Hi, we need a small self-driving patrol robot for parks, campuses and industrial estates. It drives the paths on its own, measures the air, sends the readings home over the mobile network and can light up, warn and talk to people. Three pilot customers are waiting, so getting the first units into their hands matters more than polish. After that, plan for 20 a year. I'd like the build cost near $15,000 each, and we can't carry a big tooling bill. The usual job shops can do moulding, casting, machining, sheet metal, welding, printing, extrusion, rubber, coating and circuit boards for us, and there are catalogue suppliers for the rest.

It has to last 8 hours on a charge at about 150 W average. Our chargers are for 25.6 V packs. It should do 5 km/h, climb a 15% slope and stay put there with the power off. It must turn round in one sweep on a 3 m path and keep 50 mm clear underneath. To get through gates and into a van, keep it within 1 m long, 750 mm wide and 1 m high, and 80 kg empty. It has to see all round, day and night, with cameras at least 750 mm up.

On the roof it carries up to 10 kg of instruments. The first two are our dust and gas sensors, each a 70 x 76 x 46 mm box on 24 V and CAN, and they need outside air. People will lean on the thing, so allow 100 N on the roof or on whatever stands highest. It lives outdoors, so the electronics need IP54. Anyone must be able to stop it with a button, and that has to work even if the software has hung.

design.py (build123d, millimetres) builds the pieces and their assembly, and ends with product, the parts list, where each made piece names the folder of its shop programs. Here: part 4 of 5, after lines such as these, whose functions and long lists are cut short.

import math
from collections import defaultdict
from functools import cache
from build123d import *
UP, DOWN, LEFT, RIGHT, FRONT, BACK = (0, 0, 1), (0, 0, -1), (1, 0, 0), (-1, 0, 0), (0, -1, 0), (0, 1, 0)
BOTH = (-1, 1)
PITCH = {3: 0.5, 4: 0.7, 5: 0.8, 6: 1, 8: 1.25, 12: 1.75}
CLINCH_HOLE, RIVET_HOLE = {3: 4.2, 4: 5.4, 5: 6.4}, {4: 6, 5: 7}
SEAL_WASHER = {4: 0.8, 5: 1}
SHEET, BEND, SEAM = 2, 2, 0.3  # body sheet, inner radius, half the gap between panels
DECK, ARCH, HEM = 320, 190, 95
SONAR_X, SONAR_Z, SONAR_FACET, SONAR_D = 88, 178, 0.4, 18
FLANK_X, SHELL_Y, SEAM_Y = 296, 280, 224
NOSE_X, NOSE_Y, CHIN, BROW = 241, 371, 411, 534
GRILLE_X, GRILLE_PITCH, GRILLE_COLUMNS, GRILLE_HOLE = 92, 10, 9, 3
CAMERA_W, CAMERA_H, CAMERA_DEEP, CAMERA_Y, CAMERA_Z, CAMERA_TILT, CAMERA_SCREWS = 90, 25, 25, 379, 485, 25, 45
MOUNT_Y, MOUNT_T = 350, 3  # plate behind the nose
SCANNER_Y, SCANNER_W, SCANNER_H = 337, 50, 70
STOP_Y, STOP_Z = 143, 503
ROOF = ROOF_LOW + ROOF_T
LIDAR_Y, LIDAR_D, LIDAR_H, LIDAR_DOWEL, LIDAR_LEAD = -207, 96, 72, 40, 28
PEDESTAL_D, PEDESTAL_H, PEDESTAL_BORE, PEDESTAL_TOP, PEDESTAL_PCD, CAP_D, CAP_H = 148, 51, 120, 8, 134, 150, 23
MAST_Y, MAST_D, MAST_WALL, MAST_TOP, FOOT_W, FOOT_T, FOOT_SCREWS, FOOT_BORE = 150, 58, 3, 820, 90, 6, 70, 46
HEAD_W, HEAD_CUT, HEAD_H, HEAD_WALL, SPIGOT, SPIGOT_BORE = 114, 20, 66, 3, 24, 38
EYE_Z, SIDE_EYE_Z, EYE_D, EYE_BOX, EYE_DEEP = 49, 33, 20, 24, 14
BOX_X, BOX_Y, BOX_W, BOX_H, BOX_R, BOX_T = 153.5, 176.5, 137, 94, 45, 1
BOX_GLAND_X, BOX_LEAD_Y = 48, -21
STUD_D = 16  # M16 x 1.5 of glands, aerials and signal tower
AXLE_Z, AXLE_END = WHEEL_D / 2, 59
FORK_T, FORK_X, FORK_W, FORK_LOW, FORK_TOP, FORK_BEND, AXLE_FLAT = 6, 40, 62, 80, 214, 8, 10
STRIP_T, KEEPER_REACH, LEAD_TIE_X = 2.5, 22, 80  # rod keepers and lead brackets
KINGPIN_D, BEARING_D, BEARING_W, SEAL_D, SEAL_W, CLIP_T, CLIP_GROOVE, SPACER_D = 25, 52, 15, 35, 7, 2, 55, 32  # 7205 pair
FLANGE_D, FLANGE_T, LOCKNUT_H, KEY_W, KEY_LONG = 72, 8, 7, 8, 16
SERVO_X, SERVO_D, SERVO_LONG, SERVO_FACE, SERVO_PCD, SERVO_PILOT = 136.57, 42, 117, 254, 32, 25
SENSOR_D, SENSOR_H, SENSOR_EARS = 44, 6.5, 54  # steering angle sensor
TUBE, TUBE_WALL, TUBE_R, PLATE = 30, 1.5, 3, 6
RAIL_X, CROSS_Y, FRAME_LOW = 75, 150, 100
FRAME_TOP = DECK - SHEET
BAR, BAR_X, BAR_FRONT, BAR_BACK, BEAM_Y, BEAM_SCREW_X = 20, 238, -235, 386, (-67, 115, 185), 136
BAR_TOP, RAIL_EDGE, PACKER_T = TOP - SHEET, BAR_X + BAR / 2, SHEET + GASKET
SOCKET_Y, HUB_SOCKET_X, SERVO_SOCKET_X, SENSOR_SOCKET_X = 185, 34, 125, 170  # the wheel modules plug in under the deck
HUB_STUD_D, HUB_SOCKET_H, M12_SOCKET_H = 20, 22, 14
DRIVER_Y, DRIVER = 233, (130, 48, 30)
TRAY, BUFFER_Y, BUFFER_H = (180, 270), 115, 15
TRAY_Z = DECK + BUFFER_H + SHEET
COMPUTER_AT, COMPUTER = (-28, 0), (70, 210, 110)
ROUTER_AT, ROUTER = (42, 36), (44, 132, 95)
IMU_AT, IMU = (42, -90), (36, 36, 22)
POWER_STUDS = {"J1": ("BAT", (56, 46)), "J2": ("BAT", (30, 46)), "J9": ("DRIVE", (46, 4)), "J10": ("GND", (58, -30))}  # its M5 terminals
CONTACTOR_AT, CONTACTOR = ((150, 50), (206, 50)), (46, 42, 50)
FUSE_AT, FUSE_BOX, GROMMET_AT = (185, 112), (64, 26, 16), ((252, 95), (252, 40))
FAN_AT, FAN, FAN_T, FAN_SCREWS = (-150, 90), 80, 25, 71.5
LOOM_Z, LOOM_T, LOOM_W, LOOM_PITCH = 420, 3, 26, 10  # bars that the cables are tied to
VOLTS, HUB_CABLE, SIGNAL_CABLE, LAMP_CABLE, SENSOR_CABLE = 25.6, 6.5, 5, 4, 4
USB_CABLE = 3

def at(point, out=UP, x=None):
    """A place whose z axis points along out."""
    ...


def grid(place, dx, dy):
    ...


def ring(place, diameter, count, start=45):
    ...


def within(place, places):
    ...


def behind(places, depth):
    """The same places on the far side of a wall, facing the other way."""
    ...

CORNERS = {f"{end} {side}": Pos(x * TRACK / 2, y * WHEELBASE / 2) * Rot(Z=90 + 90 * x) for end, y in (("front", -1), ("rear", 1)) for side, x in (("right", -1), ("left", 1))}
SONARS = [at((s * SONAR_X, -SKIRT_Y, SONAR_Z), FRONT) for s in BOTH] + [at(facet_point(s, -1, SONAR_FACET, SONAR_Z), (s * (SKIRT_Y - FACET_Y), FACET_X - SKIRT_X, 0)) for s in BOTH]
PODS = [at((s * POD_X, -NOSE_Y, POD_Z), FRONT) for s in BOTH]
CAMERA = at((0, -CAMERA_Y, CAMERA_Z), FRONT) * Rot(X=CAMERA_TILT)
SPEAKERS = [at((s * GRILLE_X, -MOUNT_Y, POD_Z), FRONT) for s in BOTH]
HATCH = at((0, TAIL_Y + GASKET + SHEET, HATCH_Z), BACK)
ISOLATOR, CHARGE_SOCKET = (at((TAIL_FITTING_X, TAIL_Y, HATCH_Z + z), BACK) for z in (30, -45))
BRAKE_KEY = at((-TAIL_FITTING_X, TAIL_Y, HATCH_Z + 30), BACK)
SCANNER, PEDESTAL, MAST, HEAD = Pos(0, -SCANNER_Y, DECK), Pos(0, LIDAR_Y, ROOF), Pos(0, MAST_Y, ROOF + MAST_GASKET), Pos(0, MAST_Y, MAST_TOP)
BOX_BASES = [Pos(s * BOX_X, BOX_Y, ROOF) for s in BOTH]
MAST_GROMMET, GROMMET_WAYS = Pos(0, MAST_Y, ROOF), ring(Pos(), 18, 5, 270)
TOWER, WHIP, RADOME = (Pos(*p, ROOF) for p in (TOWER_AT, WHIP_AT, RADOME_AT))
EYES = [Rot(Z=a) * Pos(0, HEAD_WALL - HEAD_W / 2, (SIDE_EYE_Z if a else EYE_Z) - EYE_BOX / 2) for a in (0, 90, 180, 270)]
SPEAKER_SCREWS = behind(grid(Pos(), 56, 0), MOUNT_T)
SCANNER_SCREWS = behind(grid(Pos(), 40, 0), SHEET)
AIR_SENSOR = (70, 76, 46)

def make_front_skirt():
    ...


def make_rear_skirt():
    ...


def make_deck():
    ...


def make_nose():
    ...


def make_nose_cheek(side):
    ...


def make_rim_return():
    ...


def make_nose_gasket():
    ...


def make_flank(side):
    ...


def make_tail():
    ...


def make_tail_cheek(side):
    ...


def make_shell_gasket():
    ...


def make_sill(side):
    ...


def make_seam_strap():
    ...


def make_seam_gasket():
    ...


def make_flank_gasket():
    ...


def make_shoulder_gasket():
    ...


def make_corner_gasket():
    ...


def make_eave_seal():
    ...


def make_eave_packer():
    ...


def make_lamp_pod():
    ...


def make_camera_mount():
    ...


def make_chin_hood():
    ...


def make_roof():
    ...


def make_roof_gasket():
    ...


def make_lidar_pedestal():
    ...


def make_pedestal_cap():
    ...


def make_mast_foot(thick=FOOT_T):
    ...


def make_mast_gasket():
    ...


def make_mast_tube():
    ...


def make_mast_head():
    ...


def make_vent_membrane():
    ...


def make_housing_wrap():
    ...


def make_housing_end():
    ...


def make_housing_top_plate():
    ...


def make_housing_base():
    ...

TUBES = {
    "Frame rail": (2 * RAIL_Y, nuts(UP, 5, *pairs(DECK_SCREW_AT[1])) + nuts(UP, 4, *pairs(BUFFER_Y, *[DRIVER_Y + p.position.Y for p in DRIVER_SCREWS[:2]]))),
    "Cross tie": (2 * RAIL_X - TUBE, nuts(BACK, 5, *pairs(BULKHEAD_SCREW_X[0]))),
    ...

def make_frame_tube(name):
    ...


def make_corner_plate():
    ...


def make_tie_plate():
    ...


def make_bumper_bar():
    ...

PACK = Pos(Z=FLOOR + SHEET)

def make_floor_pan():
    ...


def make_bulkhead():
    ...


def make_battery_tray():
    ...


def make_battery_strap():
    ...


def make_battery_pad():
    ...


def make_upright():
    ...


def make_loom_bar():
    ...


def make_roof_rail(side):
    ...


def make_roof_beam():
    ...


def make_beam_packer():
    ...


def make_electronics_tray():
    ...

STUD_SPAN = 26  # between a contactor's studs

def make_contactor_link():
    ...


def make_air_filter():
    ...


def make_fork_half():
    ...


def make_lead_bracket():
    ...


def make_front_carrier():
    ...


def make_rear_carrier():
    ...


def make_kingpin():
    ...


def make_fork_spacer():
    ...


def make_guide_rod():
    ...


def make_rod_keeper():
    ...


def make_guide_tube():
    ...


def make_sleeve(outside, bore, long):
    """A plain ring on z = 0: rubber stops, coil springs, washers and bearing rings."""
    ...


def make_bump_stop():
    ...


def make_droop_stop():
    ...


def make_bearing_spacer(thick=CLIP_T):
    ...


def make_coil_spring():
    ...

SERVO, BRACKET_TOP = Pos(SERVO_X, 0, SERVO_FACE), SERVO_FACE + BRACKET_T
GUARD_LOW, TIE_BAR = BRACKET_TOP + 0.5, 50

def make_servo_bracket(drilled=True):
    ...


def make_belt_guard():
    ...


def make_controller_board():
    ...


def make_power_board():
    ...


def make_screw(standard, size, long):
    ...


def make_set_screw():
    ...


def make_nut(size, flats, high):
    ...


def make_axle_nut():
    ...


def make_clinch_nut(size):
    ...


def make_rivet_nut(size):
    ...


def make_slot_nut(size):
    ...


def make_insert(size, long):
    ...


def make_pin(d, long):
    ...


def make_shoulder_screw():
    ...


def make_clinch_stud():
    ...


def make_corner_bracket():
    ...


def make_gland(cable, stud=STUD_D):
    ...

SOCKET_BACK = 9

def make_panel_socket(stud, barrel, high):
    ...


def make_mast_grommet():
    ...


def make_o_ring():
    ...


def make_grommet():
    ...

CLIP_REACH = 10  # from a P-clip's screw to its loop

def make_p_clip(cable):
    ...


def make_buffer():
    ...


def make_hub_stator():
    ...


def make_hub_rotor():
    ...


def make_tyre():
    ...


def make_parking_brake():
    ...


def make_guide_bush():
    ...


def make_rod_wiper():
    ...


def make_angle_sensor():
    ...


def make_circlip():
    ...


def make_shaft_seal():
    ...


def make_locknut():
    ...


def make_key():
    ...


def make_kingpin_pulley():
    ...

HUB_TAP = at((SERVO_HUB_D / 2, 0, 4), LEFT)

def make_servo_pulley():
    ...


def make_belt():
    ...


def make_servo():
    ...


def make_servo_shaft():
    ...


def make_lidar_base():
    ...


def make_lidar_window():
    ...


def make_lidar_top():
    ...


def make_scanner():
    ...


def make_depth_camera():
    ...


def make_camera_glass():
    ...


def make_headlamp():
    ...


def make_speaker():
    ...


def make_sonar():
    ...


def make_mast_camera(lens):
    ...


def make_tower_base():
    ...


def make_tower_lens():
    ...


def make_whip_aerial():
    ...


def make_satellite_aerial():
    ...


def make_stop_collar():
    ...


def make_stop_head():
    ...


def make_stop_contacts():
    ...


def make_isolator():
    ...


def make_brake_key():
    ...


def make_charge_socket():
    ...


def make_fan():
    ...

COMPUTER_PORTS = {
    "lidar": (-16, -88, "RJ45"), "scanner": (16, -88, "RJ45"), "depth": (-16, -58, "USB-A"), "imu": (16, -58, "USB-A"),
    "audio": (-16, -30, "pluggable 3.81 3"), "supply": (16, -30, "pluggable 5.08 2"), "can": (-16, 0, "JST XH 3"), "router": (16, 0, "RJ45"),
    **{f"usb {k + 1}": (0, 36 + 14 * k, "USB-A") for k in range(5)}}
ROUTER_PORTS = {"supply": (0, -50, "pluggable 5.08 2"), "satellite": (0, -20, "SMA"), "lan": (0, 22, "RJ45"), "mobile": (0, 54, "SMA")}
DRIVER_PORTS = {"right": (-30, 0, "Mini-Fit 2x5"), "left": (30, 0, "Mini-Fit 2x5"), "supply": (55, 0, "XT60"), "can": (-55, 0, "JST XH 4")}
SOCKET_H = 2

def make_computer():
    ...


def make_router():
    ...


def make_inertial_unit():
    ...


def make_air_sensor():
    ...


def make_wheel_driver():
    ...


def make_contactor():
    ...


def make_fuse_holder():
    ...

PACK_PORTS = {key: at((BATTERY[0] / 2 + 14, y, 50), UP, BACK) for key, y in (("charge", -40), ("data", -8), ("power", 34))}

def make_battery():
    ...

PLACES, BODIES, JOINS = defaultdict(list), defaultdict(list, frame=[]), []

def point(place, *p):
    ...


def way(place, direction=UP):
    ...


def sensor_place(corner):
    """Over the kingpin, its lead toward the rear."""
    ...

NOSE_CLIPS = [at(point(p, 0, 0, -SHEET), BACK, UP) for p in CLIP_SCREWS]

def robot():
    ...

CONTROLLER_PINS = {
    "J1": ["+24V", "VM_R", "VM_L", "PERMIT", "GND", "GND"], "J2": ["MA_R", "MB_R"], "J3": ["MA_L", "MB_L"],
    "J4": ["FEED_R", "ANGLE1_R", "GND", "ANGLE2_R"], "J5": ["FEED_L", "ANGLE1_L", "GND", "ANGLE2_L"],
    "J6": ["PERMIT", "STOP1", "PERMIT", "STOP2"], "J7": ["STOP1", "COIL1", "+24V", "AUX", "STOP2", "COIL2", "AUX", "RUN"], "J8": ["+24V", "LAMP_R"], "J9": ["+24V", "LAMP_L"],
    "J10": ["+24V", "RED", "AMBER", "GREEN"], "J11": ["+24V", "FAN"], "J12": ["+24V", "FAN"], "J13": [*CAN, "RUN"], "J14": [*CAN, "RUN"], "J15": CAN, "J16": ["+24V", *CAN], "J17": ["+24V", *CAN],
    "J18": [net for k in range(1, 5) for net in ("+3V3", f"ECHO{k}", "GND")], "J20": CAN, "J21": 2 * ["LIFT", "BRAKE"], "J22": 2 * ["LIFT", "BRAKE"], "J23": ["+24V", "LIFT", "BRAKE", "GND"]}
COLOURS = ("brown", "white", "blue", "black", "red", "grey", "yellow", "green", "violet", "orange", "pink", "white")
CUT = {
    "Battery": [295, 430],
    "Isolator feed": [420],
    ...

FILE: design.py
def harnesses():
    made = []

    def end(copy, place, by="lead", **more):
        return {"on": copy, "by": by, "at": point(place), "out": way(place), "row": way(place, LEFT), **more}

    def port(name, k, ports, key, size):
        x, y, plug = ports[key]
        return end(f"{name}-{k}", PLACES[name][k - 1] * Pos(x, y, size[2] + SOCKET_H), plug, keyed="labelled")

    def computer(key):
        return port("Computer", 1, COMPUTER_PORTS, key, COMPUTER)

    def router(key):
        return port("Router", 1, ROUTER_PORTS, key, ROUTER)

    def driver(k, key):
        return port("Wheel driver", k, DRIVER_PORTS, key, DRIVER)

    def controller(ref):
        return {"board": "Controller board-1", "ref": ref, "keyed": "labelled"}

    def power(ref, **more):
        return {"board": "Power board-1", "ref": ref, "keyed": "labelled", **more}

    def gland(use, k):
        place = PLACES[f"{use} cable gland"][k - 1]
        return {"by": f"{use} cable gland-{k}", "at": point(place, 0, 0, 14), "along": way(place)}

    def tie(copy, spot, along=LEFT):
        return {"tie": copy, "at": spot, "along": along}

    def over_bar(x, d, end=1):
        """Across a loom bar, tied through two of its slots."""
        return tie(f"Loom bar-{1 + (end > 0)}", (x, end * CROSS_Y, LOOM_Z + d / 2), BACK)

    def along_bar(end, x, lane, d):
        return tie(f"Loom bar-{1 + (end > 0)}", (x, end * (CROSS_Y + lane), LOOM_Z + d / 2))

    def taped(copy, spot, along=LEFT):
        return {"by": "tape", "on": copy, "at": spot, "along": along}  # a tie on a self-adhesive mount

    def loom(name, after, ends, holds, runs, braided=(), **contents):
        """A run lists ends, holds and points; the cut list gives the length that follows each end or hold."""
        lengths = iter(CUT.get(name, ()))
        for run in runs:
            for k, stop in enumerate(run):
                if isinstance(stop, dict):
                    run[k] = f"hold {len(holds) + 1}"
                    holds[run[k]] = stop
        runs = [[item for stop in run[:-1] for item in ([stop, next(lengths, 0)] if isinstance(stop, str) else [stop])] + run[-1:] for run in runs]
        runs = [{"via": run, "cover": "braid"} if k in braided else run for k, run in enumerate(runs)]
        made.append({"name": name, "after": after, "ends": ends, "holds": holds, "runs": runs, **contents})

    def cable(name, after, kind, d, a, *route, nets=None, amps=0.1):
        *route, b = route
        cores = [net if isinstance(net, list) else [net, str(k), str(k), colour, amps] for k, (net, colour) in enumerate(zip(nets or [], COLOURS), 1)]
        loom(name, after, {"a": a, "b": b}, {}, [["a", *route, "b"]], cables=[{"kind": kind, "d": d, "from": "a", "to": "b", **({"cores": cores} if cores else {"amps": amps})}])

    def from_controller(name, after, ref, *route, amps=0.15):
        nets = CONTROLLER_PINS[ref]
        cable(name, after, f"{len(nets)}x0.25 {'twisted ' * ('CANH' in nets)}cable", LAMP_CABLE, controller(ref), *route, nets=nets, amps=amps)

    def wires(nets, a, b, size, amps, first=(1, 1), colours=COLOURS):
        return [[net, f"{a}.{first[0] + k}", f"{b}.{first[1] + k}", f"{size} {colour}", amps] for k, (net, colour) in enumerate(zip(nets, colours))]

    def socket(use, k, plug=None):
        """The plug under a deck socket, or the leads on its back."""
        place = PLACES[f"{use} socket"][k - 1]
        return end(f"{use} socket-{k}", place * Pos(Z=HUB_SOCKET_H if use == "Hub" else M12_SOCKET_H), plug, keyed="labelled") if plug else end(f"{use} socket-{k}", *behind([place], SOCKET_BACK))

    def pack(key, plug):
        return end("Battery-1", PACK * PACK_PORTS[key], plug)

    deck, nose, tail, roof = "Loom bar-2", "@nose", "@tail", "@roof"
    stud = DECK + CONTACTOR[2]
    (gx, power_y), (_, charge_y) = GROMMET_AT

    # Supply
    fuse_out, fuse_in = (end("Main fuse-1", place, "screw") for place in grid(Pos(*FUSE_AT, DECK + FUSE_BOX[2]), 40, 0))
    switch_in, switch_out = (end("Isolator-1", place, "screw") for place in behind(grid(ISOLATOR, 24, 0), SHEET + 30))
    lug = {ref: power(ref, by="ring M5", out=UP, amps=85, mm2=16) for ref in POWER_STUDS}  # right-angle lugs
    ring_on = [{**end(f"Contactor-{k}", at((x + s * STUD_SPAN / 2, y, stud), FRONT), "ring M5"), "row": UP} for k, s, (x, y) in zip((1, 2), BOTH, CONTACTOR_AT)]
    loom("Battery", deck, {"pack": pack("power", "SB50"), "board": lug["J10"], "fuse": fuse_in}, {},
         [["pack", (gx - 12, power_y - 16, 270), (gx, power_y + 4, DECK), (236, 108, 390), "fuse"],
          ["pack", (gx - 12, power_y - 28, 275), (gx, power_y - 4, DECK), (266, 50, 400), (262, -55, 405), "board"]],
         wires=[["BAT", "pack.1", "fuse.1", "16 mm2 red silicone", 40], ["GND", "pack.2", "board.1", "16 mm2 black silicone", 40]])
    for name, after, net, a, *route, b in (
            ("Isolator feed", tail, "BAT", fuse_out, (165, 116, 470), (170, 230, 545), switch_in),
            ("Battery rail", tail, "BAT", lug["J1"], (232, 20, 435), over_bar(200, 7.6), (200, 260, 520), switch_out),
            ("Contactor feed", "Power board-1", "BAT", lug["J2"], (216, -5, 372), ring_on[1]),
            ("Drive rail", "Power board-1", "DRIVE", lug["J9"], (200, -50, 405), (145, -5, 385), ring_on[0])):
        loom(name, after, {"a": a, "b": b}, {}, [["a", *route, "b"]], wires=[[net, "a.1", "b.1", "16 mm2 red silicone", 40]])
    cable("Charging", tail, "3x1.5 silicone cable", 7.1, power("J8"), (124, 20, 420), over_bar(120, 7.1), (150, 260, 445), end("Charging socket-1", *behind([CHARGE_SOCKET], 24)),
          nets=["RETURN", ["PILOT", "2", "2", "white", 0.04], "CHARGE"], amps=10)
    cable("Charge port", deck, "2x1.3 silicone cable", 6.5, power("J11"), (135, -70, 430), (205, 15, 455), (gx - 4, charge_y, 370), (gx - 4, charge_y, DECK), (228, 0, 275), pack("charge", "M12 power"),
          nets=["RETURN", "PACK"], amps=10)
    for k, (side, ref, route) in enumerate((("Front", "J3", [(160, -140, 385), (145, -215, 410), (95, -240, 415)]), ("Rear", "J4", [(140, -60, 385), (105, 0, 385), over_bar(100, 9), (75, 215, 420)])), 1):
        loom(f"{side} driver supply", deck, {"a": power(ref, mm2=5.5), "b": {**driver(k, "supply"), "mm2": 5.5}}, {}, [["a", *route, "b"]],
             wires=wires(["GND", side.upper()], "a", "b", "AWG10 silicone", 15, colours=("black", "red")))
    cable("Controller supply", deck, "6x0.75 cable", 7.6, power("J5"), (140, -95, 425), along_bar(-1, 50, -9, 7.6), along_bar(-1, -50, -9, 7.6), (-112, -120, 410), controller("J1"),
          nets=["LOGIC>+24V", "STEER_R>VM_R", "STEER_L>VM_L", ["PERMIT", "4", "4", "black", 0.3], *[["GND", pin, pin, colour, 4.1] for pin, colour in (("5", "green"), ("6", "grey"))]], amps=2.8)
    cable("Computer supply", deck, "2x0.75 cable", 5, power("J6"), (130, -25, 460), (45, -30, 520), computer("supply"), nets=["GND", "COMPUTER"], amps=2.4)
    cable("Router supply", deck, "2x0.5 cable", 4.5, power("J7"), (140, -6, 440), (80, -12, 485), router("supply"), nets=["GND", "ROUTER"], amps=0.3)
    from_controller("CAN battery", deck, "J20", (-120, 40, 425), along_bar(1, -40, -9, LAMP_CABLE), along_bar(1, 40, -9, LAMP_CABLE), (170, 75, 470), (gx + 4, charge_y + 3, 390),
                    (gx + 4, charge_y + 3, DECK), (230, 20, 270), pack("data", "M12 4"))

    # Drives
    phases, signals = ["U", "V", "W"], ["0V", "5V", "HALL_U", "HALL_V", "HALL_W", "ENC_A", "ENC_B"]
    for k, (corner, origin) in enumerate(CORNERS.items(), 1):
        s, e = (math.copysign(1, v) for v in tuple(origin.position)[:2])
        cores = [[net, str(pin), str(pin), f"{colour} 1 mm2", 7.5] for pin, (net, colour) in enumerate(zip(phases, COLOURS), 1)] + signals
        cores += [["LIFT", "11", "11", "pink 0.25 mm2", 0.3], ["BRAKE", "12", "12", "white 0.25 mm2", 0.3]]
        cable(f"Hub motor {corner}", deck, "12x0.14 robot cable", HUB_CABLE, end(f"{corner.split()[0].capitalize()} hub stator-{2 - k % 2}", origin * at((AXLE_END, 0, AXLE_Z), LEFT)),
              tie(f"Lead bracket-{k}", point(origin, LEAD_TIE_X, 0, AXLE_Z)), *([(s * 110, -305, 110), (s * 30, -290, 118), (s * 18, -215, 135)] if e < 0 else [(s * 110, 275, AXLE_Z), (s * 45, 220, 130)]),
              {**socket("Hub", k, "M23 12"), "fitted_in_place": True}, nets=cores)  # nut and bracket stay captive on the lead: the axle drops out of the fork's open slots
    for k, (e, name, ref) in enumerate(zip(BOTH, ("Front hubs", "Rear hubs"), ("J21", "J22")), 1):
        ends, contents = {"board": controller(ref)}, []
        for n, side in enumerate(("right", "left")):
            ends |= {side: {**socket("Hub", 2 * k - 1 + n), "by": "solder", "pitch": 1.4}, f"{side} driver": {**driver(k, side), "fitted_in_place": True}}
            contents += wires([f"{net}_{side}" for net in phases], side, f"{side} driver", "AWG16 silicone", 7.5)
            contents += wires([f"{net}_{side}" for net in signals], side, f"{side} driver", "AWG24", 0.05, (4, 4), COLOURS[3:])
            contents += wires(["LIFT", "BRAKE"], side, "board", "AWG24", 0.3, (11, 2 * n + 1), COLOURS[10:])
        loom(name, deck, ends, {"fork": taped("Deck-1", (-80, e * 160, DECK + 2.2))},
             [*[[side, (s * 32, e * 207, 392), f"{side} driver"] for s, side in zip(BOTH, ("right", "left"))], ["right", (-42, e * 168, 348), "fork"], ["left", (10, e * 158, 348), "fork"],
              ["fork", (-102, e * 125, 340), (-104, 55 * e - 33, 365), "board"]], (0, 1, 4), wires=contents)
    for k, (s, side, motor, angle) in enumerate(zip(BOTH, ("right", "left"), ("J2", "J3"), ("J4", "J5")), 1):
        servo, sensor = Pos((CORNERS[f"front {side}"] * SERVO).position), sensor_place(f"front {side}") * Pos(Z=SENSOR_H / 2)
        cable(f"Steering motor {side}", deck, "2x0.5 robot cable", SIGNAL_CABLE, end(f"Steering motor-{k}", servo * at((0, SERVO_D / 2 - 0.5, 30 - SERVO_LONG), BACK)),
              (s * SERVO_SOCKET_X, -195, 180), socket("Servo", k, "M12 power"), nets=CONTROLLER_PINS[motor], amps=2.8)
        over = [(-170, -160, 385)] if s < 0 else [(105, -178, 415), along_bar(-1, 20, 9, SIGNAL_CABLE), along_bar(-1, -80, 9, SIGNAL_CABLE), (-150, -135, 425)]
        cable(f"Steering motor socket {side}", deck, "2x0.5 cable", SIGNAL_CABLE, socket("Servo", k), *over, controller(motor), nets=CONTROLLER_PINS[motor], amps=2.8)
        cable(f"Steering angle {side}", deck, "4x0.14 robot cable", SENSOR_CABLE, end(f"Angle sensor-{k}", sensor * at((0, SENSOR_D / 2, 0), BACK)), tie(f"Belt guard-{k}", point(sensor, 0, TIE_BAR - 8, 0), BACK),
              (s * 252, -185, 270), (s * 215, -185, 218), (s * 175, -185, 235), socket("Sensor", k, "M12 4"), nets=CONTROLLER_PINS[angle], amps=0.02)
        over = [(-205, -150, 375)] if s < 0 else [(150, -172, 425), *[along_bar(-1, x, 1, SENSOR_CABLE) for x in (80, -10, -100)], (-170, -128, 430)]
        from_controller(f"Steering angle socket {side}", deck, angle, *over[::-1], socket("Sensor", k), amps=0.02)
    from_controller("CAN front", deck, "J13", (-105, -125, 380), (-75, -205, 400), driver(1, "can"))
    from_controller("CAN rear", deck, "J14", (-112, 50, 400), over_bar(-100, LAMP_CABLE), (-70, 222, 410), driver(2, "can"))
    from_controller("CAN computer", deck, "J15", (-110, -40, 450), (-70, -12, 490), computer("can"))

    # Stop circuit
    from_controller("Stop button", "@right flank", "J6", (-222, 50, 410), over_bar(-200, LAMP_CABLE), (-225, 205, 428), (-260, 185, 432),
                    end("Stop button contacts-1", at((32 - FLANK_X, STOP_Y, STOP_Z - 20), DOWN)))
    from_controller("Brake key", tail, "J23", (-225, 30, 435), over_bar(-180, LAMP_CABLE), (-200, 260, 520), end("Brake key switch-1", *behind([BRAKE_KEY], 45)), amps=1.2)
    coils = CONTROLLER_PINS["J7"]
    loom("Contactor coils", deck, {"board": controller("J7"), "stop": {**end("Stop button contacts-2", at((FLANK_X - 32, -STOP_Y, STOP_Z - 20), DOWN)), "after": "@left flank"}, **{f"k{k}": end(f"Contactor-{k}", at((x, y + CONTACTOR[1] / 2, stud - 8), (0, 1, 1))) for k, (x, y) in enumerate(CONTACTOR_AT, 1)}},
         {"right": along_bar(1, -50, 2, 6.4), "left": along_bar(1, 60, 2, 6.4)},
         [["board", (-100, 10, 420), (-85, 110, LOOM_Z), "right", "left", (125, 120, 440), "k1"], ["left", (130, 135, 445), (185, 100, 410), "k2"],
          ["left", (110, 140, 465), (165, 75, 500), (225, 10, 500), (262, -100, 440), "stop"]], (0, 1, 2),
         wires=wires(coils[1:4], "board", "k1", "AWG22", 1.2, (2, 2), COLOURS[1:]) + wires(coils[5:], "board", "k2", "AWG22", 1.2, (6, 2), COLOURS[5:]) + [
             [net, a, b, f"AWG22 {colour}", 1.2] for net, a, b, colour in (  # through the left stop button
                 ("STOP1", "board.1", "stop.1", "brown"), ("HELD1", "stop.2", "k1.1", "violet"), ("STOP2", "board.5", "stop.3", "red"), ("HELD2", "stop.4", "k2.1", "orange"))])

    # Sensors, lamps and fans
    sonars = {f"s{k}": end(f"Sonar-{k}", at(point(place, 0, SONAR_D / 2, -14))) for k, place in enumerate(SONARS, 1)}
    loom("Sonars", deck, {"board": {**controller("J18"), "fitted_in_place": True}, **sonars},
         {"gland": gland("Signal", 1), "fork": taped("Deck-1", (0, -330, FRAME_TOP - SIGNAL_CABLE / 2), FRONT)},
         [["board", (-125, -140, 372), (-40, -160, 392), "gland", (0, -225, 280), "fork"],
          *[["fork", (s * 60, -400, 260), key] for s, key in zip(BOTH, ("s1", "s2"))],
          *[["fork", (s * 25, -385, 290), taped(f"Frame rail-{k}", (s * RAIL_X, -405, FRAME_TOP - TUBE - 1.4)), f"s{k + 2}"] for k, s in enumerate(BOTH, 1)]], range(5),
         wires=[[net, f"board.{k + 1}", f"s{k // 3 + 1}.{k % 3 + 1}", f"AWG26 {('red', 'white', 'black')[k % 3]}", 0.02] for k, net in enumerate(CONTROLLER_PINS["J18"])])
    from_controller("Deck fan", deck, "J11", (-141, 40, 380), end("Fan-1", at((FAN_AT[0] + 26, FAN_AT[1] - FAN / 2 + 4, DECK + FAN_T))))
    from_controller("Tail fan", "@service panel", "J12", (-148, 48, 425), over_bar(-120, LAMP_CABLE), (-90, 260, 440), end("Fan-2", *behind([HATCH * Pos(-26, FAN / 2 - 4)], SHEET + FAN_T)))
    for k, (s, side, ref, pod, clip) in enumerate(zip(BOTH, ("right", "left"), ("J8", "J9"), PODS, NOSE_CLIPS), 1):
        over = [(-220, -108, 400), over_bar(-200, LAMP_CABLE, -1), (-160, -250, 435), (-130, -335, 440)] if s < 0 else [
            (-188, -105, 395), over_bar(-180, LAMP_CABLE, -1), (-130, -265, 420), taped("Chin hood-1", (0, -310, CHIN + LAMP_CABLE / 2)), (110, -350, 432)]
        from_controller(f"Headlamp {side}", nose, ref, *over, {"by": f"Cable clip-{k}", "at": point(clip, CLIP_REACH, 0, LAMP_CABLE / 2 + 1.2), "along": LEFT},
                        (s * 222, -335, 465), end(f"Headlamp-{k}", *behind([pod], 0)))
    loom("Loudspeakers", nose, {"amp": computer("audio"), **{f"s{k}": end(f"Loudspeaker-{k}", place, "JST PH 2") for k, place in enumerate(behind(SPEAKERS, 0), 1)}},
         {"beam": taped("Roof beam-1", (-GRILLE_X, BEAM_Y[0] - 6.5, BAR_TOP - BAR - 2), BACK), "fork": {"at": (-GRILLE_X, -250, 520), "along": FRONT}},
         [["amp", (-75, -20, 550), "beam", "fork", "s1"], ["fork", (-40, -295, 495), (60, -300, 488), "s2"]], (0,),
         wires=[[net, f"amp.{pin}", to, f"AWG24 {colour}", 0.6] for net, pin, to, colour in (("SPK_R", 1, "s1.1", "red"), ("SPK_COM", 2, "s1.2", "black"), ("SPK_COM", 2, "s2.2", "black"), ("SPK_L", 3, "s2.1", "white"))])
    cable("Depth camera", nose, "USB cable", 4, end("Depth camera-1", *behind([CAMERA], CAMERA_DEEP), "USB-C"), (-25, -250, 545), (-70, -110, 540), computer("depth"), amps=0.4)
    cable("Chin scanner", nose, "Cat6", 5, end("Chin scanner-1", SCANNER * at((0, SCANNER_W / 2, 29), (0, 3, 2))), {**gland("Split", 1), "after": "Split cable gland-1"},
          (2, -208, 400), (-4, -185, 480), (-10, -130, 525), computer("scanner"))
    cable("Inertial unit", deck, "USB cable", 3, end("Inertial unit-1", Pos(*IMU_AT, TRAY_Z + IMU[2])), (35, -85, 470), (12, -72, 505), computer("imu"))
    cable("Router link", deck, "Cat6", 5, router("lan"), (15, 30, 520), computer("router"))
    cable("Lidar", "@lidar", "Cat6", 5, end("Lidar base-1", *behind([PEDESTAL * Pos(0, LIDAR_LEAD, PEDESTAL_H)], 0)), gland("Signal", 2), (-50, -150, 545), {**computer("lidar"), "fitted_in_place": True, "after": "@roof"}, amps=0.2)
    cable("Satellite aerial", roof, "coax", 3, end("Satellite aerial-1", *behind([RADOME], 12)), (60, -10, 535), router("satellite"))
    cable("Whip aerial", roof, "coax", 3, end("Whip aerial-1", *behind([WHIP], 12)), (50, 210, 525), (50, 130, 510), router("mobile"))
    from_controller("Signal tower", roof, "J10", (-200, 48, 420), over_bar(-160, LAMP_CABLE), (-165, 260, 470), end("Signal tower base-1", *behind([TOWER], 12)))
    beam = [taped("Roof beam-2", (x, BEAM_Y[1] - 6.5, BAR_TOP - BAR - 2)) for x in (-70, 20)]
    for k, (name, ref, base, over) in enumerate(zip(("Dust sensor", "Gas sensor"), ("J16", "J17"), BOX_BASES, (
            [(-180, 48, 420), over_bar(-140, SENSOR_CABLE), (-130, 200, 470)], [(-160, 50, 500), *beam, (80, 135, 545)])), 1):
        cable(name, roof, "4x0.25 twisted cable", SENSOR_CABLE, {**controller(ref), "fitted_in_place": True}, *over, gland("Sensor", k),
              end(f"{name}-1", base * Pos(0, BOX_LEAD_Y, BOX_T + AIR_SENSOR[2])), nets=CONTROLLER_PINS[ref], amps=0.15)
    eyes = [end(f"Thermal camera-{k}", HEAD * eye * at((0, EYE_DEEP, EYE_BOX / 2), BACK)) for k, eye in enumerate(EYES, 1)]
    eyes.insert(3, end("Microphone array-1", *behind([HEAD], -HEAD_H), "micro USB"))
    for eye, hole, k in zip(eyes, within(MAST_GROMMET, GROMMET_WAYS), (1, 3, 5, 4, 2)):
        cable(f"Mast lead {k}", "@head", "USB cable", USB_CABLE, eye, point(hole, 0, 0, MAST_TOP - ROOF), {"by": "Mast grommet-1", "at": point(hole), "along": UP, "after": "Mast grommet-1"}, computer(f"usb {k}"), amps=0.3)
    return made


# Pieces
WHITE, BLACK, GREY = "#f1f1ec paint", "#1a1b1a paint", "#737577 paint"
ALU_SHEET, ALU_BAR, STEEL, STAINLESS = "aluminium 5052-H32", "aluminium 6061-T6", "mild steel S235", "stainless steel 304"
MADE = [
    (STEEL, BLACK, [*TUBES, "Corner plate", "Tie plate", "Bumper bar"]),
    (STEEL, "zinc steel", ["Fork half", "Servo bracket", "Rod keeper", "Lead bracket"]),
    (STEEL, "ground steel", ["Bearing spacer"]),
    ("hardened shaft steel", "chrome", ["Guide rod"]),
    (ALU_SHEET, BLACK, ["Front skirt", "Rear skirt", "Side panel", "Deck", "Bulkhead", "Floor pan"]),
    (ALU_SHEET, WHITE, ["Nose", "Tail", "Roof", "Service panel", "Rim return", *[f"{side} {name}" for side in ("Left", "Right") for name in ("nose cheek", "tail cheek", "flank")]]),
    (ALU_SHEET, "aluminium", ["Left sill", "Right sill", "Seam strap", "Battery strap", "Battery tray", "Electronics tray", "Loom bar", "Beam packer", "Eave packer", "Housing base"]),
    (ALU_BAR, "aluminium", ["Front carrier", "Rear carrier", "Fork spacer", "Guide tube"]),
    (ALU_BAR, "aluminium", ["Upright", "Left roof rail", "Right roof rail", "Roof beam"]),
    (ALU_BAR, WHITE, ["Lidar pedestal", "Pedestal cap"]),
    (ALU_BAR, GREY, ["Mast foot", "Mast tube"]),
    (STAINLESS, "stainless steel", ["Housing wrap", "Housing end", "Housing top plate"]),
    (STAINLESS, "stainless steel", ["Kingpin"]),  # not magnetic, so the encoder's magnet keeps its field
    ("spring steel", "zinc steel", ["Coil spring"]),
    ("copper", "copper", ["Contactor link"]),
    ("PA12", WHITE, ["Lamp pod", "Rain cowl"]),
    ("PA12", GREY, ["Mast head", "Head lid"]),
    ("PA12", "black plastic", ["Camera mount", "Chin hood", "Belt guard"]),
    ("rubber EPDM", "black rubber", ["Mast gasket", "Bump stop", "Droop stop"]),
    ("foam", "black foam", ["Air filter", "Battery pad", "Eave seal", *[f"{name} gasket" for name in ("Roof", "Shell", "Panel", "Nose", "Seam", "Flank", "Shoulder", "Corner", "Lid")]]),  # the filter is open-cell PU, the rest closed-cell EPDM
    ("FR4", "green", ["Controller board", "Power board"])]


def thread(male, d, z0, z1, place=Pos(), pitch=None):
    return {"male": male, "d": d, "pitch": pitch or PITCH[d], "from": point(place, 0, 0, z0), "to": point(place, 0, 0, z1)}


def bought(name, material, finish, grams, *threads, **more):
    return {"bought": name, "material": material, "finish": finish, "grams": grams, **({"threads": list(threads)} if threads else {}), **more}


def hub_motor(end, name):
    return {
        f"{end} hub stator": bought(name, "steel and copper", "zinc steel", 1450, *[thread(True, 12, s * (FORK_X - FORK_T), s * AXLE_END) for s in BOTH]),
        f"{end} hub rotor": bought(name, "aluminium and magnets", "#202122 paint", 1100),
        f"{end} tyre": bought(name, "rubber", "black rubber", 750),
        f"{end} hub bearing": bought(name, "bearing steel", "steel", 45)}  # 6202-2RS


STUD = thread(True, STUD_D, 0, -12, pitch=1.5)
BRAKED_HUB = "8 inch hub motor 24 V 150 W, 7 N m, Hall sensors, 1024-line encoder, 15 N m spring-applied brake with manual release in the axle end, solid tyre"
STEERING_MOTOR = "sealed planetary gear motor 42 mm, 24 V 60 W, 60 rpm, 5.5 N m, 8 N m peak"
KINGPIN_BEARING = "angular-contact ball bearing 7205-2RS, 25 x 52 x 15"
LIDAR, DEPTH_CAMERA = "16-beam spinning lidar, PoE 8 W, IP67", "stereo depth camera 90 x 25 x 25, USB 5 V 2 W"
STOP_SWITCH, SIGNAL_TOWER = "emergency stop button 22 mm, twist release, 2 NC, 24 V 6 A", "LED signal tower 40 mm, three tiers, 24 V 3 W"
BOUGHT = {
    **hub_motor("Front", BRAKED_HUB),
    **hub_motor("Rear", BRAKED_HUB),
    "Parking brake": bought(BRAKED_HUB, "steel", "blackened steel", 600),
    "Steering motor": bought(STEERING_MOTOR, "steel and zinc", "steel", 690, *[thread(False, 4, 0, -8, p) for p in ring(Pos(), SERVO_PCD, 4)]),
    "Steering motor shaft": bought(STEERING_MOTOR, "steel C45", "steel", 33),
    "Servo pulley": bought("timing pulley HTD 5M, 20 teeth, 15 mm belt, bore 12, keyway", "aluminium 6061", "aluminium", 39, thread(False, 4, 0, -3.7, HUB_TAP)),
    "Kingpin pulley": bought("timing pulley HTD 5M, 40 teeth, 15 mm belt, bore 25, keyway", "aluminium 6061", "aluminium", 125),
    "Steering belt": bought("timing belt HTD 425-5M-15", "rubber", "black rubber", 25),
    "Bearing outer ring": bought(KINGPIN_BEARING, "bearing steel", "steel", 88),  # with balls, cage and seals
    "Bearing inner ring": bought(KINGPIN_BEARING, "bearing steel", "steel", 42),
    "Circlip": bought("bore circlip DIN 472 52 x 2", "spring steel", "blackened steel", 8, flexible=True),
    "Shaft seal": bought("rotary shaft seal 35 x 52 x 7, type AS, nbr", "rubber", "black rubber", 18),
    "Locknut": bought("bearing locknut KM5, M25 x 1.5, self-locking", "steel", "steel", 28, thread(False, KINGPIN_D, 0, LOCKNUT_H, pitch=1.5)),
    "Parallel key": bought("parallel key DIN 6885 A 8 x 7 x 16", "steel C45", "steel", 6),
    "Guide bush": bought("wrapped composite bush 16 x 18 x 15", "mild steel strip with sintered bronze and PTFE lining", "tin-plated steel", 6),
    "Rod wiper": bought("rod wiper 16 x 22 x 4, nbr", "rubber", "black rubber", 1),
    "Angle sensor": bought("potted touchless Hall angle sensor with lead, two opposed outputs, 5 V 0.1 W, IP69K", "PBT", "black plastic", 18),
    "Encoder magnet": {"bought": "MAGNET 6x3"},  # magnetised across its diameter
    "Dowel pin": bought("hardened dowel pin 4 m6 x 12, steel, ISO 8734", "hardened steel, 60 HRC", "ground steel", 1.2),
    "Set screw": {"bought": "ISO4026 M4x5"},
    "Axle washer": {"bought": "ISO7089 M12"},
    "Axle nut": {"bought": "ISO7040 M12"},
    "Shoulder screw M5": bought("pan head shoulder screw DIN 923 M5 x 2.5", "stainless steel", "steel", 3.7, thread(True, 5, 0, -7)),
    "Clinch stud M5": bought("flush-head clinch stud M5 x 12", "steel", "zinc steel", 1.8, thread(True, 5, SHEET, 12)),
    "Washer M5": {"bought": "ISO7089 M5"},
    "Mast O-ring": {"bought": "ORING 48x2"},
    **{f"Sealing washer M{size}": bought(f"nylon sealing washer M{size}", "PA6", "white plastic", grams) for size, grams in ((4, 0.045), (5, 0.065))},
    **{f"Black screw {size}": {"bought": f"ISO7380 {size}", "finish": "blackened steel"} for size in ("M5x8", "M5x12")},
    "Board standoff": {"bought": "STANDOFF M3x10"},
    "Insert M3": {"bought": "INSERT M3x6"},
    "Insert M4": {"bought": "INSERT M4x6"},
    **{f"Nut M{size}": {"bought": f"ISO4032 M{size}"} for size in (4, 5)},
    **{f"Clinch nut M{size}": {"bought": f"CLINCH M{size}"} for size in CLINCH_HOLE},
    **{f"Button screw {size}": {"bought": f"ISO7380 {size}", "finish": "stainless steel"} for size in ("M3x8", "M3x20", "M4x6", "M4x8", "M4x10", "M4x12", "M4x16", "M4x30", "M4x35", "M5x10", "M5x12", "M5x16", "M5x20", "M5x25", "M6x8", "M6x14", "M6x30")},
    **{f"Countersunk screw {size}": {"bought": f"ISO10642 {size}", "finish": "stainless steel"} for size in ("M3x8", "M4x30")},
    **{f"Panel nut M{d}": bought(f"panel nut M{d} x {pitch}", "nickel-plated brass", "steel", 4, thread(False, d, 0, 4, pitch=pitch)) for d, pitch in ((16, 1.5), (18, 1), (20, 1.5), (22, 1.5))},
    **{f"{use} cable gland": bought(f"cable gland M16 x 1.5 for {cable} mm, IP68", "PA6", "black plastic", 7, thread(True, STUD_D, 0, -8, pitch=1.5)) for use, cable in (("Signal", "4 to 7"), ("Sensor", "3 to 6"))},
    "Split cable gland": bought("split cable gland M20 x 1.5 for 4 to 6 mm, takes a lead with its plug on, IP66", "PA6", "black plastic", 10, thread(True, HUB_STUD_D, 0, -8, pitch=1.5)),
    **{f"{use} socket": bought(f"panel socket {kind}, IP67", "nickel-plated brass and PA6", "steel", grams, thread(True, stud, 0, -SOCKET_BACK, pitch=1.5)) for use, kind, stud, grams in (
        ("Hub", "M23, 3 power and 9 signal pins, solder cups", HUB_STUD_D, 55), ("Servo", "M12 power, 16 A, with leads", STUD_D, 22), ("Sensor", "M12, 4 pins, with leads", STUD_D, 20))},
    "Mast grommet": bought("split grommet for a 38 mm hole and five 3 mm leads, IP65", "rubber", "black rubber", 16),
    "Vent membrane": bought("self-adhesive vent membrane on polyester fleece 23 x 58, IP67", "PET", "black plastic", 0.4),
    **{f"Slot nut M{size}": bought(f"sliding nut M{size} for slot 6", "steel", "zinc steel", 2, thread(False, size, -0.8, -5.2)) for size in (4, 5)},
    **{f"Rivet nut M{size}": bought(f"blind rivet nut M{size}, countersunk head, sheet 1.5-3.5", "steel", "zinc steel", grams, thread(False, size, -4, -size - 5)) for size, grams in ((4, 1), (5, 1.4))},
    "Grommet": bought("rubber grommet 25 x 19 x 2", "rubber", "black rubber", 3),
    "Cable clip": bought("nylon P-clip 4 mm", "PA6", "black plastic", 0.5),
    "Corner bracket": bought("die-cast corner bracket 28 x 28 x 20", "aluminium", "aluminium", 12),
    "Rubber buffer": bought("rubber buffer mount 15 x 15 M4, stud and tapped hole", "steel and rubber", "black rubber", 8, thread(True, 4, 0, -10), thread(False, 4, BUFFER_H, BUFFER_H - 5)),
    "Battery": bought("LiFePO4 battery pack 25.6 V 60 Ah with fuse, protection board, thermistor, charge gauge on CAN, charge port and SB50 socket, IP65", "steel case", "#274a78 paint", 13000),
    "Main fuse": bought("MIDI fuse 70 A 58 V in its holder", "PA6", "black plastic", 60),
    "Isolator": bought("battery isolator switch 48 V 100 A", "PA6", "#b8221c plastic", 130, thread(True, 22, -SHEET, 12, pitch=1.5)),
    "Charging socket": bought("charging socket 30 V 15 A with pilot pin and rain flap", "PA6", "black plastic", 30, thread(True, 22, 0, -24, pitch=1.5)),
    "Brake key switch": bought("key switch 22 mm, spring return, 2 NO, 24 V 6 A, IP65", "PA6 and zinc", "black plastic", 60, thread(True, 22, 0, -45, pitch=1.5)),
    "Contactor": bought("DC contactor 100 A with 2 A auxiliary contact, coil 24 V 3 W", "PA6 and copper", "black plastic", 190, *[thread(True, 5, CONTACTOR[2], CONTACTOR[2] + 10, p) for p in grid(Pos(), STUD_SPAN, 0)]),
    "Wheel driver": bought("dual hub servo driver 24 V, 2 x 15 A, CANopen, with safe-torque-off input", "aluminium", "dark grey paint", 420),
    "Computer": bought("fanless computer 9 to 36 V 60 W with PoE, CAN and audio amplifier", "aluminium", "dark grey paint", 1900),
    "Router": bought("5G router with Ethernet switch and satellite receiver, 9 to 50 V 8 W", "aluminium", "#3a4a63 paint", 530),
    "Inertial unit": bought("inertial measuring unit, USB 5 V 0.5 W", "aluminium", "#c8641e paint", 55),
    "Fan": bought("fan 80 x 25, 24 V 2 W, IP55", "PBT", "black plastic", 85),
    "Lidar base": bought(LIDAR, "aluminium", "aluminium", 380, thread(False, 6.35, 0, 10, pitch=1.27)),
    "Lidar window": bought(LIDAR, "PC", "#080808 plastic", 390),
    "Lidar top": bought(LIDAR, "aluminium", "aluminium", 60),
    "Lidar screw": bought("socket cap screw 1/4-20 UNC x 5/8", "stainless steel", "steel", 6, thread(True, 6.35, 0, -16, pitch=1.27)),
    "Chin scanner": bought("planar laser scanner 50 x 50 x 70, PoE 4 W, IP65", "PC", "#101010 plastic", 130, *[thread(False, 3, -SHEET, -SHEET - 7, p) for p in SCANNER_SCREWS]),
    "Depth camera": bought(DEPTH_CAMERA, "aluminium", "aluminium", 66, *[thread(False, 3, -CAMERA_DEEP, 4 - CAMERA_DEEP, p) for p in grid(Pos(), CAMERA_SCREWS, 0)]),
    "Depth camera glass": bought(DEPTH_CAMERA, "glass", "#08080c plastic", 6),
    "Headlamp": bought("sealed LED headlamp 56 mm, 24 V 3 W", "aluminium and glass", "#b4b4a6 plastic", 90),
    "Loudspeaker": bought("waterproof boxed loudspeaker 70 x 30, 8 ohm 3 W, IP67", "ABS", "black plastic", 35, *[thread(False, 3, -MOUNT_T, -MOUNT_T - 7, p) for p in SPEAKER_SCREWS]),
    "Sonar": bought("ultrasonic sensor M18, 3.3 V 0.05 W, IP67", "PBT", "black plastic", 15, thread(True, SONAR_D, 0, -18, pitch=1)),
    "Thermal camera": bought("thermal and visible camera module, both 95 degrees wide, with sealed lens, USB 5 V 1.5 W", "aluminium", "#101014 plastic", 35),
    "Microphone array": bought("outdoor microphone array 70 mm, USB 5 V 1 W, IP65", "ASA", "#5c5e60 plastic", 45, *[thread(False, 3, 0, 7, p) for p in grid(Pos(), 36, 0)]),
    "Dust sensor": bought("fine dust, temperature and humidity sensor with fan, 24 V 2 W, CAN", "aluminium", "dark grey paint", 220),
    "Gas sensor": bought("four-gas sensor with sampling pump, 24 V 3 W, CAN", "aluminium", "dark grey paint", 280),
    "Signal tower base": bought(SIGNAL_TOWER, "aluminium", "aluminium", 140, STUD),
    "Signal tower lens": bought(SIGNAL_TOWER, "PC", "#eeeef2 plastic", 90),
    "Whip aerial": bought("5G whip aerial, M16 stud", "ASA", "black plastic", 45, STUD),
    "Satellite aerial": bought("low GNSS aerial 126 mm, M16 stud", "ASA", "#f1f1ec plastic", 260, STUD),
    "Stop button collar": bought(STOP_SWITCH, "PA6", "#e6b73c plastic", 18, thread(True, 22, 0, -12, pitch=1.5)),
    "Stop button head": bought(STOP_SWITCH, "PA6", "#c8242a plastic", 16),
    "Stop button contacts": bought(STOP_SWITCH, "PA6", "black plastic", 26)}

if __name__ == "__main__":
    order = robot()
    assembly = Compound(children=[
        *[place * make_frame_tube("Frame rail") for place in PLACES["Frame rail"]],  # Frame rail
        *[place * make_frame_tube("Cross tie") for place in PLACES["Cross tie"]],  # Cross tie
        *[place * make_frame_tube("Cross stub") for place in PLACES["Cross stub"]],  # Cross stub
        *[place * make_frame_tube("Frame post") for place in PLACES["Frame post"]],  # Frame post
        *[place * make_frame_tube("Side tube") for place in PLACES["Side tube"]],  # Side tube
        *[place * make_frame_tube("Floor tube") for place in PLACES["Floor tube"]],  # Floor tube
        *[place * make_bumper_bar() for place in PLACES["Bumper bar"]],  # Bumper bar
        *[place * make_frame_tube("Hanger") for place in PLACES["Hanger"]],  # Hanger
        *[place * make_corner_plate() for place in PLACES["Corner plate"]],  # Corner plate
        *[place * make_tie_plate() for place in PLACES["Tie plate"]],  # Tie plate
        *[place * make_rivet_nut(4) for place in PLACES["Rivet nut M4"]],  # Rivet nut M4
        *[place * make_rivet_nut(5) for place in PLACES["Rivet nut M5"]],  # Rivet nut M5
        *[place * make_floor_pan() for place in PLACES["Floor pan"]],  # Floor pan
        *[place * make_clinch_nut(5) for place in PLACES["Clinch nut M5"]],  # Clinch nut M5
        *[place * make_screw("ISO7380", 5, 16) for place in PLACES["Button screw M5x16"]],  # Button screw M5x16
        *[place * make_shoulder_screw() for place in PLACES["Shoulder screw M5"]],  # Shoulder screw M5
        *[place * make_battery_tray() for place in PLACES["Battery tray"]],  # Battery tray
        *[place * make_clinch_stud() for place in PLACES["Clinch stud M5"]],  # Clinch stud M5
        *[place * make_battery() for place in PLACES["Battery"]],  # Battery
        *[place * make_battery_strap() for place in PLACES["Battery strap"]],  # Battery strap
        *[place * make_battery_pad() for place in PLACES["Battery pad"]],  # Battery pad
        *[place * make_screw("ISO7380", 5, 10) for place in PLACES["Button screw M5x10"]],  # Button screw M5x10
        *[place * make_bulkhead() for place in PLACES["Bulkhead"]],  # Bulkhead
        *[place * make_screw("ISO7380", 5, 12) for place in PLACES["Button screw M5x12"]],  # Button screw M5x12
        *[place * make_front_carrier() for place in PLACES["Front carrier"]],  # Front carrier
        *[place * make_guide_tube() for place in PLACES["Guide tube"]],  # Guide tube
        *[place * make_guide_bush() for place in PLACES["Guide bush"]],  # Guide bush
        *[place * make_rod_wiper() for place in PLACES["Rod wiper"]],  # Rod wiper
        *[place * make_circlip() for place in PLACES["Circlip"]],  # Circlip
        *[place * make_sleeve(BEARING_D, 34, BEARING_W) for place in PLACES["Bearing outer ring"]],  # Bearing outer ring
        *[place * make_sleeve(33.6, KINGPIN_D, BEARING_W) for place in PLACES["Bearing inner ring"]],  # Bearing inner ring
        *[place * make_bearing_spacer() for place in PLACES["Bearing spacer"]],  # Bearing spacer
        *[place * make_shaft_seal() for place in PLACES["Shaft seal"]],  # Shaft seal
        *[place * make_kingpin() for place in PLACES["Kingpin"]],  # Kingpin
        *[place * make_pin(4.01, 12) for place in PLACES["Dowel pin"]],  # Dowel pin
        *[place * make_key() for place in PLACES["Parallel key"]],  # Parallel key
        *[place * make_kingpin_pulley() for place in PLACES["Kingpin pulley"]],  # Kingpin pulley
        *[place * make_locknut() for place in PLACES["Locknut"]],  # Locknut
        *[place * make_pin(6, 3) for place in PLACES["Encoder magnet"]],  # Encoder magnet

        *[place * make_servo_bracket() for place in PLACES["Servo bracket"]],  # Servo bracket
        *[place * make_servo() for place in PLACES["Steering motor"]],  # Steering motor
        *[place * make_servo_shaft() for place in PLACES["Steering motor shaft"]],  # Steering motor shaft
        *[place * make_screw("ISO7380", 4, 10) for place in PLACES["Button screw M4x10"]],  # Button screw M4x10
        *[place * make_servo_pulley() for place in PLACES["Servo pulley"]],  # Servo pulley
        *[place * make_belt() for place in PLACES["Steering belt"]],  # Steering belt
        *[place * make_set_screw() for place in PLACES["Set screw"]],  # Set screw
        *[place * make_belt_guard() for place in PLACES["Belt guard"]],  # Belt guard
        *[place * make_angle_sensor() for place in PLACES["Angle sensor"]],  # Angle sensor
        *[place * make_screw("ISO7380", 4, 8) for place in PLACES["Button screw M4x8"]],  # Button screw M4x8
        *[place * make_fork_half() for place in PLACES["Fork half"]],  # Fork half
        *[place * make_screw("ISO7380", 6, 14) for place in PLACES["Button screw M6x14"]],  # Button screw M6x14
        *[place * make_hub_stator() for place in PLACES["Front hub stator"]],  # Front hub stator
        *[place * make_hub_rotor() for place in PLACES["Front hub rotor"]],  # Front hub rotor
        *[place * make_tyre() for place in PLACES["Front tyre"]],  # Front tyre
        *[place * make_sleeve(35, 15.1, 11) for place in PLACES["Front hub bearing"]],  # Front hub bearing
        *[place * make_sleeve(24, 13, 2.5) for place in PLACES["Axle washer"]],  # Axle washer
        *[place * make_lead_bracket() for place in PLACES["Lead bracket"]],  # Lead bracket
        *[place * make_axle_nut() for place in PLACES["Axle nut"]],  # Axle nut
        *[place * make_guide_rod() for place in PLACES["Guide rod"]],  # Guide rod
        *[place * make_droop_stop() for place in PLACES["Droop stop"]],  # Droop stop
        *[place * make_bump_stop() for place in PLACES["Bump stop"]],  # Bump stop
        *[place * make_coil_spring() for place in PLACES["Coil spring"]],  # Coil spring
        *[place * make_sleeve(10, 5.3, 1) for place in PLACES["Washer M5"]],  # Washer M5
        *[place * make_rod_keeper() for place in PLACES["Rod keeper"]],  # Rod keeper
        *[place * make_screw("ISO7380", 6, 8) for place in PLACES["Button screw M6x8"]],  # Button screw M6x8
        *[place * make_rear_carrier() for place in PLACES["Rear carrier"]],  # Rear carrier
        *[place * make_fork_spacer() for place in PLACES["Fork spacer"]],  # Fork spacer
        *[place * make_screw("ISO7380", 6, 30) for place in PLACES["Button screw M6x30"]],  # Button screw M6x30
        *[place * make_hub_stator() for place in PLACES["Rear hub stator"]],  # Rear hub stator
        *[place * make_hub_rotor() for place in PLACES["Rear hub rotor"]],  # Rear hub rotor
        *[place * make_tyre() for place in PLACES["Rear tyre"]],  # Rear tyre
        *[place * make_sleeve(35, 15.1, 11) for place in PLACES["Rear hub bearing"]],  # Rear hub bearing
        *[place * make_parking_brake() for place in PLACES["Parking brake"]],  # Parking brake
        *[place * make_deck() for place in PLACES["Deck"]],  # Deck
        *[place * make_clinch_nut(4) for place in PLACES["Clinch nut M4"]],  # Clinch nut M4
        *[place * make_sleeve(4.2, 3, 10) for place in PLACES["Board standoff"]],  # Board standoff
        *[place * make_panel_socket(HUB_STUD_D, 23, HUB_SOCKET_H) for place in PLACES["Hub socket"]],  # Hub socket
        *[place * make_nut(20, 24, 4) for place in PLACES["Panel nut M20"]],  # Panel nut M20
        *[place * make_panel_socket(STUD_D, 15, M12_SOCKET_H) for place in PLACES["Servo socket"]],  # Servo socket
        *[place * make_panel_socket(STUD_D, 14, M12_SOCKET_H) for place in PLACES["Sensor socket"]],  # Sensor socket
        *[place * make_gland(SIGNAL_CABLE) for place in PLACES["Signal cable gland"]],  # Signal cable gland
        *[place * make_gland(SENSOR_CABLE) for place in PLACES["Sensor cable gland"]],  # Sensor cable gland
        *[place * make_nut(16, 20, 4) for place in PLACES["Panel nut M16"]],  # Panel nut M16
        *[place * make_grommet() for place in PLACES["Grommet"]],  # Grommet
        *[place * make_fan() for place in PLACES["Fan"]],  # Fan
        *[place * make_screw("ISO7380", 4, 30) for place in PLACES["Button screw M4x30"]],  # Button screw M4x30
        *[place * make_air_filter() for place in PLACES["Air filter"]],  # Air filter
        *[place * make_scanner() for place in PLACES["Chin scanner"]],  # Chin scanner
        *[place * make_screw("ISO7380", 3, 8) for place in PLACES["Button screw M3x8"]],  # Button screw M3x8
        *[place * make_screw("ISO7380", 5, 12) for place in PLACES["Black screw M5x12"]],  # Black screw M5x12
        *[place * make_wheel_driver() for place in PLACES["Wheel driver"]],  # Wheel driver
        *[place * make_screw("ISO7380", 4, 16) for place in PLACES["Button screw M4x16"]],  # Button screw M4x16
        *[place * make_contactor() for place in PLACES["Contactor"]],  # Contactor
        *[place * make_fuse_holder() for place in PLACES["Main fuse"]],  # Main fuse
        *[place * make_contactor_link() for place in PLACES["Contactor link"]],  # Contactor link
        *[place * make_controller_board() for place in PLACES["Controller board"]],  # Controller board
        *[place * make_power_board() for place in PLACES["Power board"]],  # Power board
        *[place * make_nut(5, 8, 4.7) for place in PLACES["Nut M5"]],  # Nut M5
        *[place * make_buffer() for place in PLACES["Rubber buffer"]],  # Rubber buffer
        *[place * make_electronics_tray() for place in PLACES["Electronics tray"]],  # Electronics tray
        *[place * make_screw("ISO7380", 4, 6) for place in PLACES["Button screw M4x6"]],  # Button screw M4x6
        *[place * make_computer() for place in PLACES["Computer"]],  # Computer
        *[place * make_router() for place in PLACES["Router"]],  # Router
        *[place * make_inertial_unit() for place in PLACES["Inertial unit"]],  # Inertial unit
        *[place * make_front_skirt() for place in PLACES["Front skirt"]],  # Front skirt
        *[place * make_sonar() for place in PLACES["Sonar"]],  # Sonar
        *[place * make_nut(18, 24, 4) for place in PLACES["Panel nut M18"]],  # Panel nut M18
        *[place * make_rear_skirt() for place in PLACES["Rear skirt"]],  # Rear skirt
        *[place * make_screw("ISO7380", 5, 8) for place in PLACES["Black screw M5x8"]],  # Black screw M5x8
        *[place * make_shell_gasket() for place in PLACES["Shell gasket"]],  # Shell gasket
        *[place * make_sill(-1) for place in PLACES["Right sill"]],  # Right sill
        *[place * make_sill(1) for place in PLACES["Left sill"]],  # Left sill
        *[place * make_roof_rail(-1) for place in PLACES["Right roof rail"]],  # Right roof rail
        *[place * make_roof_beam() for place in PLACES["Roof beam"]],  # Roof beam
        *[place * make_slot_nut(4) for place in PLACES["Slot nut M4"]],  # Slot nut M4
        *[place * make_slot_nut(5) for place in PLACES["Slot nut M5"]],  # Slot nut M5
        *[place * make_upright() for place in PLACES["Upright"]],  # Upright
        *[place * make_corner_bracket() for place in PLACES["Corner bracket"]],  # Corner bracket
        *[place * make_screw("ISO7380", 5, 25) for place in PLACES["Button screw M5x25"]],  # Button screw M5x25
        *[place * make_roof_rail(1) for place in PLACES["Left roof rail"]],  # Left roof rail
        *[place * make_loom_bar() for place in PLACES["Loom bar"]],  # Loom bar
        *[place * make_nose() for place in PLACES["Nose"]],  # Nose
        *[place * make_nose_cheek(-1) for place in PLACES["Right nose cheek"]],  # Right nose cheek
        *[place * make_nose_cheek(1) for place in PLACES["Left nose cheek"]],  # Left nose cheek
        *[place * make_rim_return() for place in PLACES["Rim return"]],  # Rim return
        *[place * make_seam_strap() for place in PLACES["Seam strap"]],  # Seam strap
        *[place * make_seam_gasket() for place in PLACES["Seam gasket"]],  # Seam gasket
        *[place * make_nose_gasket() for place in PLACES["Nose gasket"]],  # Nose gasket
        *[place * make_lamp_pod() for place in PLACES["Lamp pod"]],  # Lamp pod
        *[place * make_insert(3, 6) for place in PLACES["Insert M3"]],  # Insert M3
        *[place * make_headlamp() for place in PLACES["Headlamp"]],  # Headlamp
        *[place * make_camera_mount() for place in PLACES["Camera mount"]],  # Camera mount
        *[place * make_insert(4, 6) for place in PLACES["Insert M4"]],  # Insert M4
        *[place * make_depth_camera() for place in PLACES["Depth camera"]],  # Depth camera
        *[place * make_camera_glass() for place in PLACES["Depth camera glass"]],  # Depth camera glass
        *[place * make_screw("ISO7380", 3, 20) for place in PLACES["Button screw M3x20"]],  # Button screw M3x20
        *[place * make_speaker() for place in PLACES["Loudspeaker"]],  # Loudspeaker
        *[place * make_p_clip(LAMP_CABLE) for place in PLACES["Cable clip"]],  # Cable clip
        *[place * make_nut(4, 7, 3.2) for place in PLACES["Nut M4"]],  # Nut M4
        *[place * make_chin_hood() for place in PLACES["Chin hood"]],  # Chin hood
        *[place * make_gland(SIGNAL_CABLE, HUB_STUD_D) for place in PLACES["Split cable gland"]],  # Split cable gland
        *[place * make_tail() for place in PLACES["Tail"]],  # Tail
        *[place * make_tail_cheek(-1) for place in PLACES["Right tail cheek"]],  # Right tail cheek
        *[place * make_tail_cheek(1) for place in PLACES["Left tail cheek"]],  # Left tail cheek
        *[place * make_shoulder_gasket() for place in PLACES["Shoulder gasket"]],  # Shoulder gasket
        *[place * make_corner_gasket() for place in PLACES["Corner gasket"]],  # Corner gasket
        *[place * make_flank_gasket() for place in PLACES["Flank gasket"]],  # Flank gasket
        *[place * make_isolator() for place in PLACES["Isolator"]],  # Isolator
        *[place * make_brake_key() for place in PLACES["Brake key switch"]],  # Brake key switch
        *[place * make_charge_socket() for place in PLACES["Charging socket"]],  # Charging socket
        *[place * make_nut(22, 27, 4) for place in PLACES["Panel nut M22"]],  # Panel nut M22
        *[place * make_flank(-1) for place in PLACES["Right flank"]],  # Right flank
        *[place * make_stop_collar() for place in PLACES["Stop button collar"]],  # Stop button collar
        *[place * make_stop_head() for place in PLACES["Stop button head"]],  # Stop button head
        *[place * make_stop_contacts() for place in PLACES["Stop button contacts"]],  # Stop button contacts
        *[place * make_flank(1) for place in PLACES["Left flank"]],  # Left flank
        *[place * make_beam_packer() for place in PLACES["Beam packer"]],  # Beam packer
        *[place * make_eave_packer() for place in PLACES["Eave packer"]],  # Eave packer
        *[place * make_eave_seal() for place in PLACES["Eave seal"]],  # Eave seal
        *[place * make_roof_gasket() for place in PLACES["Roof gasket"]],  # Roof gasket
        *[place * make_roof() for place in PLACES["Roof"]],  # Roof
        *[place * make_lidar_pedestal() for place in PLACES["Lidar pedestal"]],  # Lidar pedestal
        *[place * make_lidar_base() for place in PLACES["Lidar base"]],  # Lidar base
        *[place * make_lidar_window() for place in PLACES["Lidar window"]],  # Lidar window
        *[place * make_lidar_top() for place in PLACES["Lidar top"]],  # Lidar top
        *[place * make_screw("UNC", 6.35, 16) for place in PLACES["Lidar screw"]],  # Lidar screw
        *[place * make_pedestal_cap() for place in PLACES["Pedestal cap"]],  # Pedestal cap
        *[place * make_screw("ISO10642", 4, 30) for place in PLACES["Countersunk screw M4x30"]],  # Countersunk screw M4x30
        *[place * make_housing_base() for place in PLACES["Housing base"]],  # Housing base
        *[place * make_clinch_nut(3) for place in PLACES["Clinch nut M3"]],  # Clinch nut M3
        *[place * make_air_sensor() for place in PLACES["Dust sensor"]],  # Dust sensor
        *[place * make_housing_wrap() for place in PLACES["Housing wrap"]],  # Housing wrap
        *[place * make_housing_top_plate() for place in PLACES["Housing top plate"]],  # Housing top plate
        *[place * make_housing_end() for place in PLACES["Housing end"]],  # Housing end
        *[place * make_air_sensor() for place in PLACES["Gas sensor"]],  # Gas sensor
        *[place * make_satellite_aerial() for place in PLACES["Satellite aerial"]],  # Satellite aerial
        *[place * make_whip_aerial() for place in PLACES["Whip aerial"]],  # Whip aerial
        *[place * make_tower_base() for place in PLACES["Signal tower base"]],  # Signal tower base
        *[place * make_tower_lens() for place in PLACES["Signal tower lens"]],  # Signal tower lens
        *[place * make_sleeve(9, 4.3, SEAL_WASHER[4]) for place in PLACES["Sealing washer M4"]],  # Sealing washer M4
        *[place * make_screw("ISO7380", 4, 12) for place in PLACES["Button screw M4x12"]],  # Button screw M4x12
        *[place * make_mast_gasket() for place in PLACES["Mast gasket"]],  # Mast gasket
        *[place * make_mast_foot() for place in PLACES["Mast foot"]],  # Mast foot
        *[place * make_mast_tube() for place in PLACES["Mast tube"]],  # Mast tube
        *[place * make_sleeve(10, 5.3, SEAL_WASHER[5]) for place in PLACES["Sealing washer M5"]],  # Sealing washer M5
        *[place * make_screw("ISO7380", 5, 20) for place in PLACES["Button screw M5x20"]],  # Button screw M5x20
        *[place * make_mast_head() for place in PLACES["Mast head"]],  # Mast head
        *[place * make_o_ring() for place in PLACES["Mast O-ring"]],  # Mast O-ring
        *[place * make_vent_membrane() for place in PLACES["Vent membrane"]],  # Vent membrane
        *[place * make_mast_grommet() for place in PLACES["Mast grommet"]],  # Mast grommet
        *[place * make_mast_camera(EYE_D) for place in PLACES["Thermal camera"]],  # Thermal camera
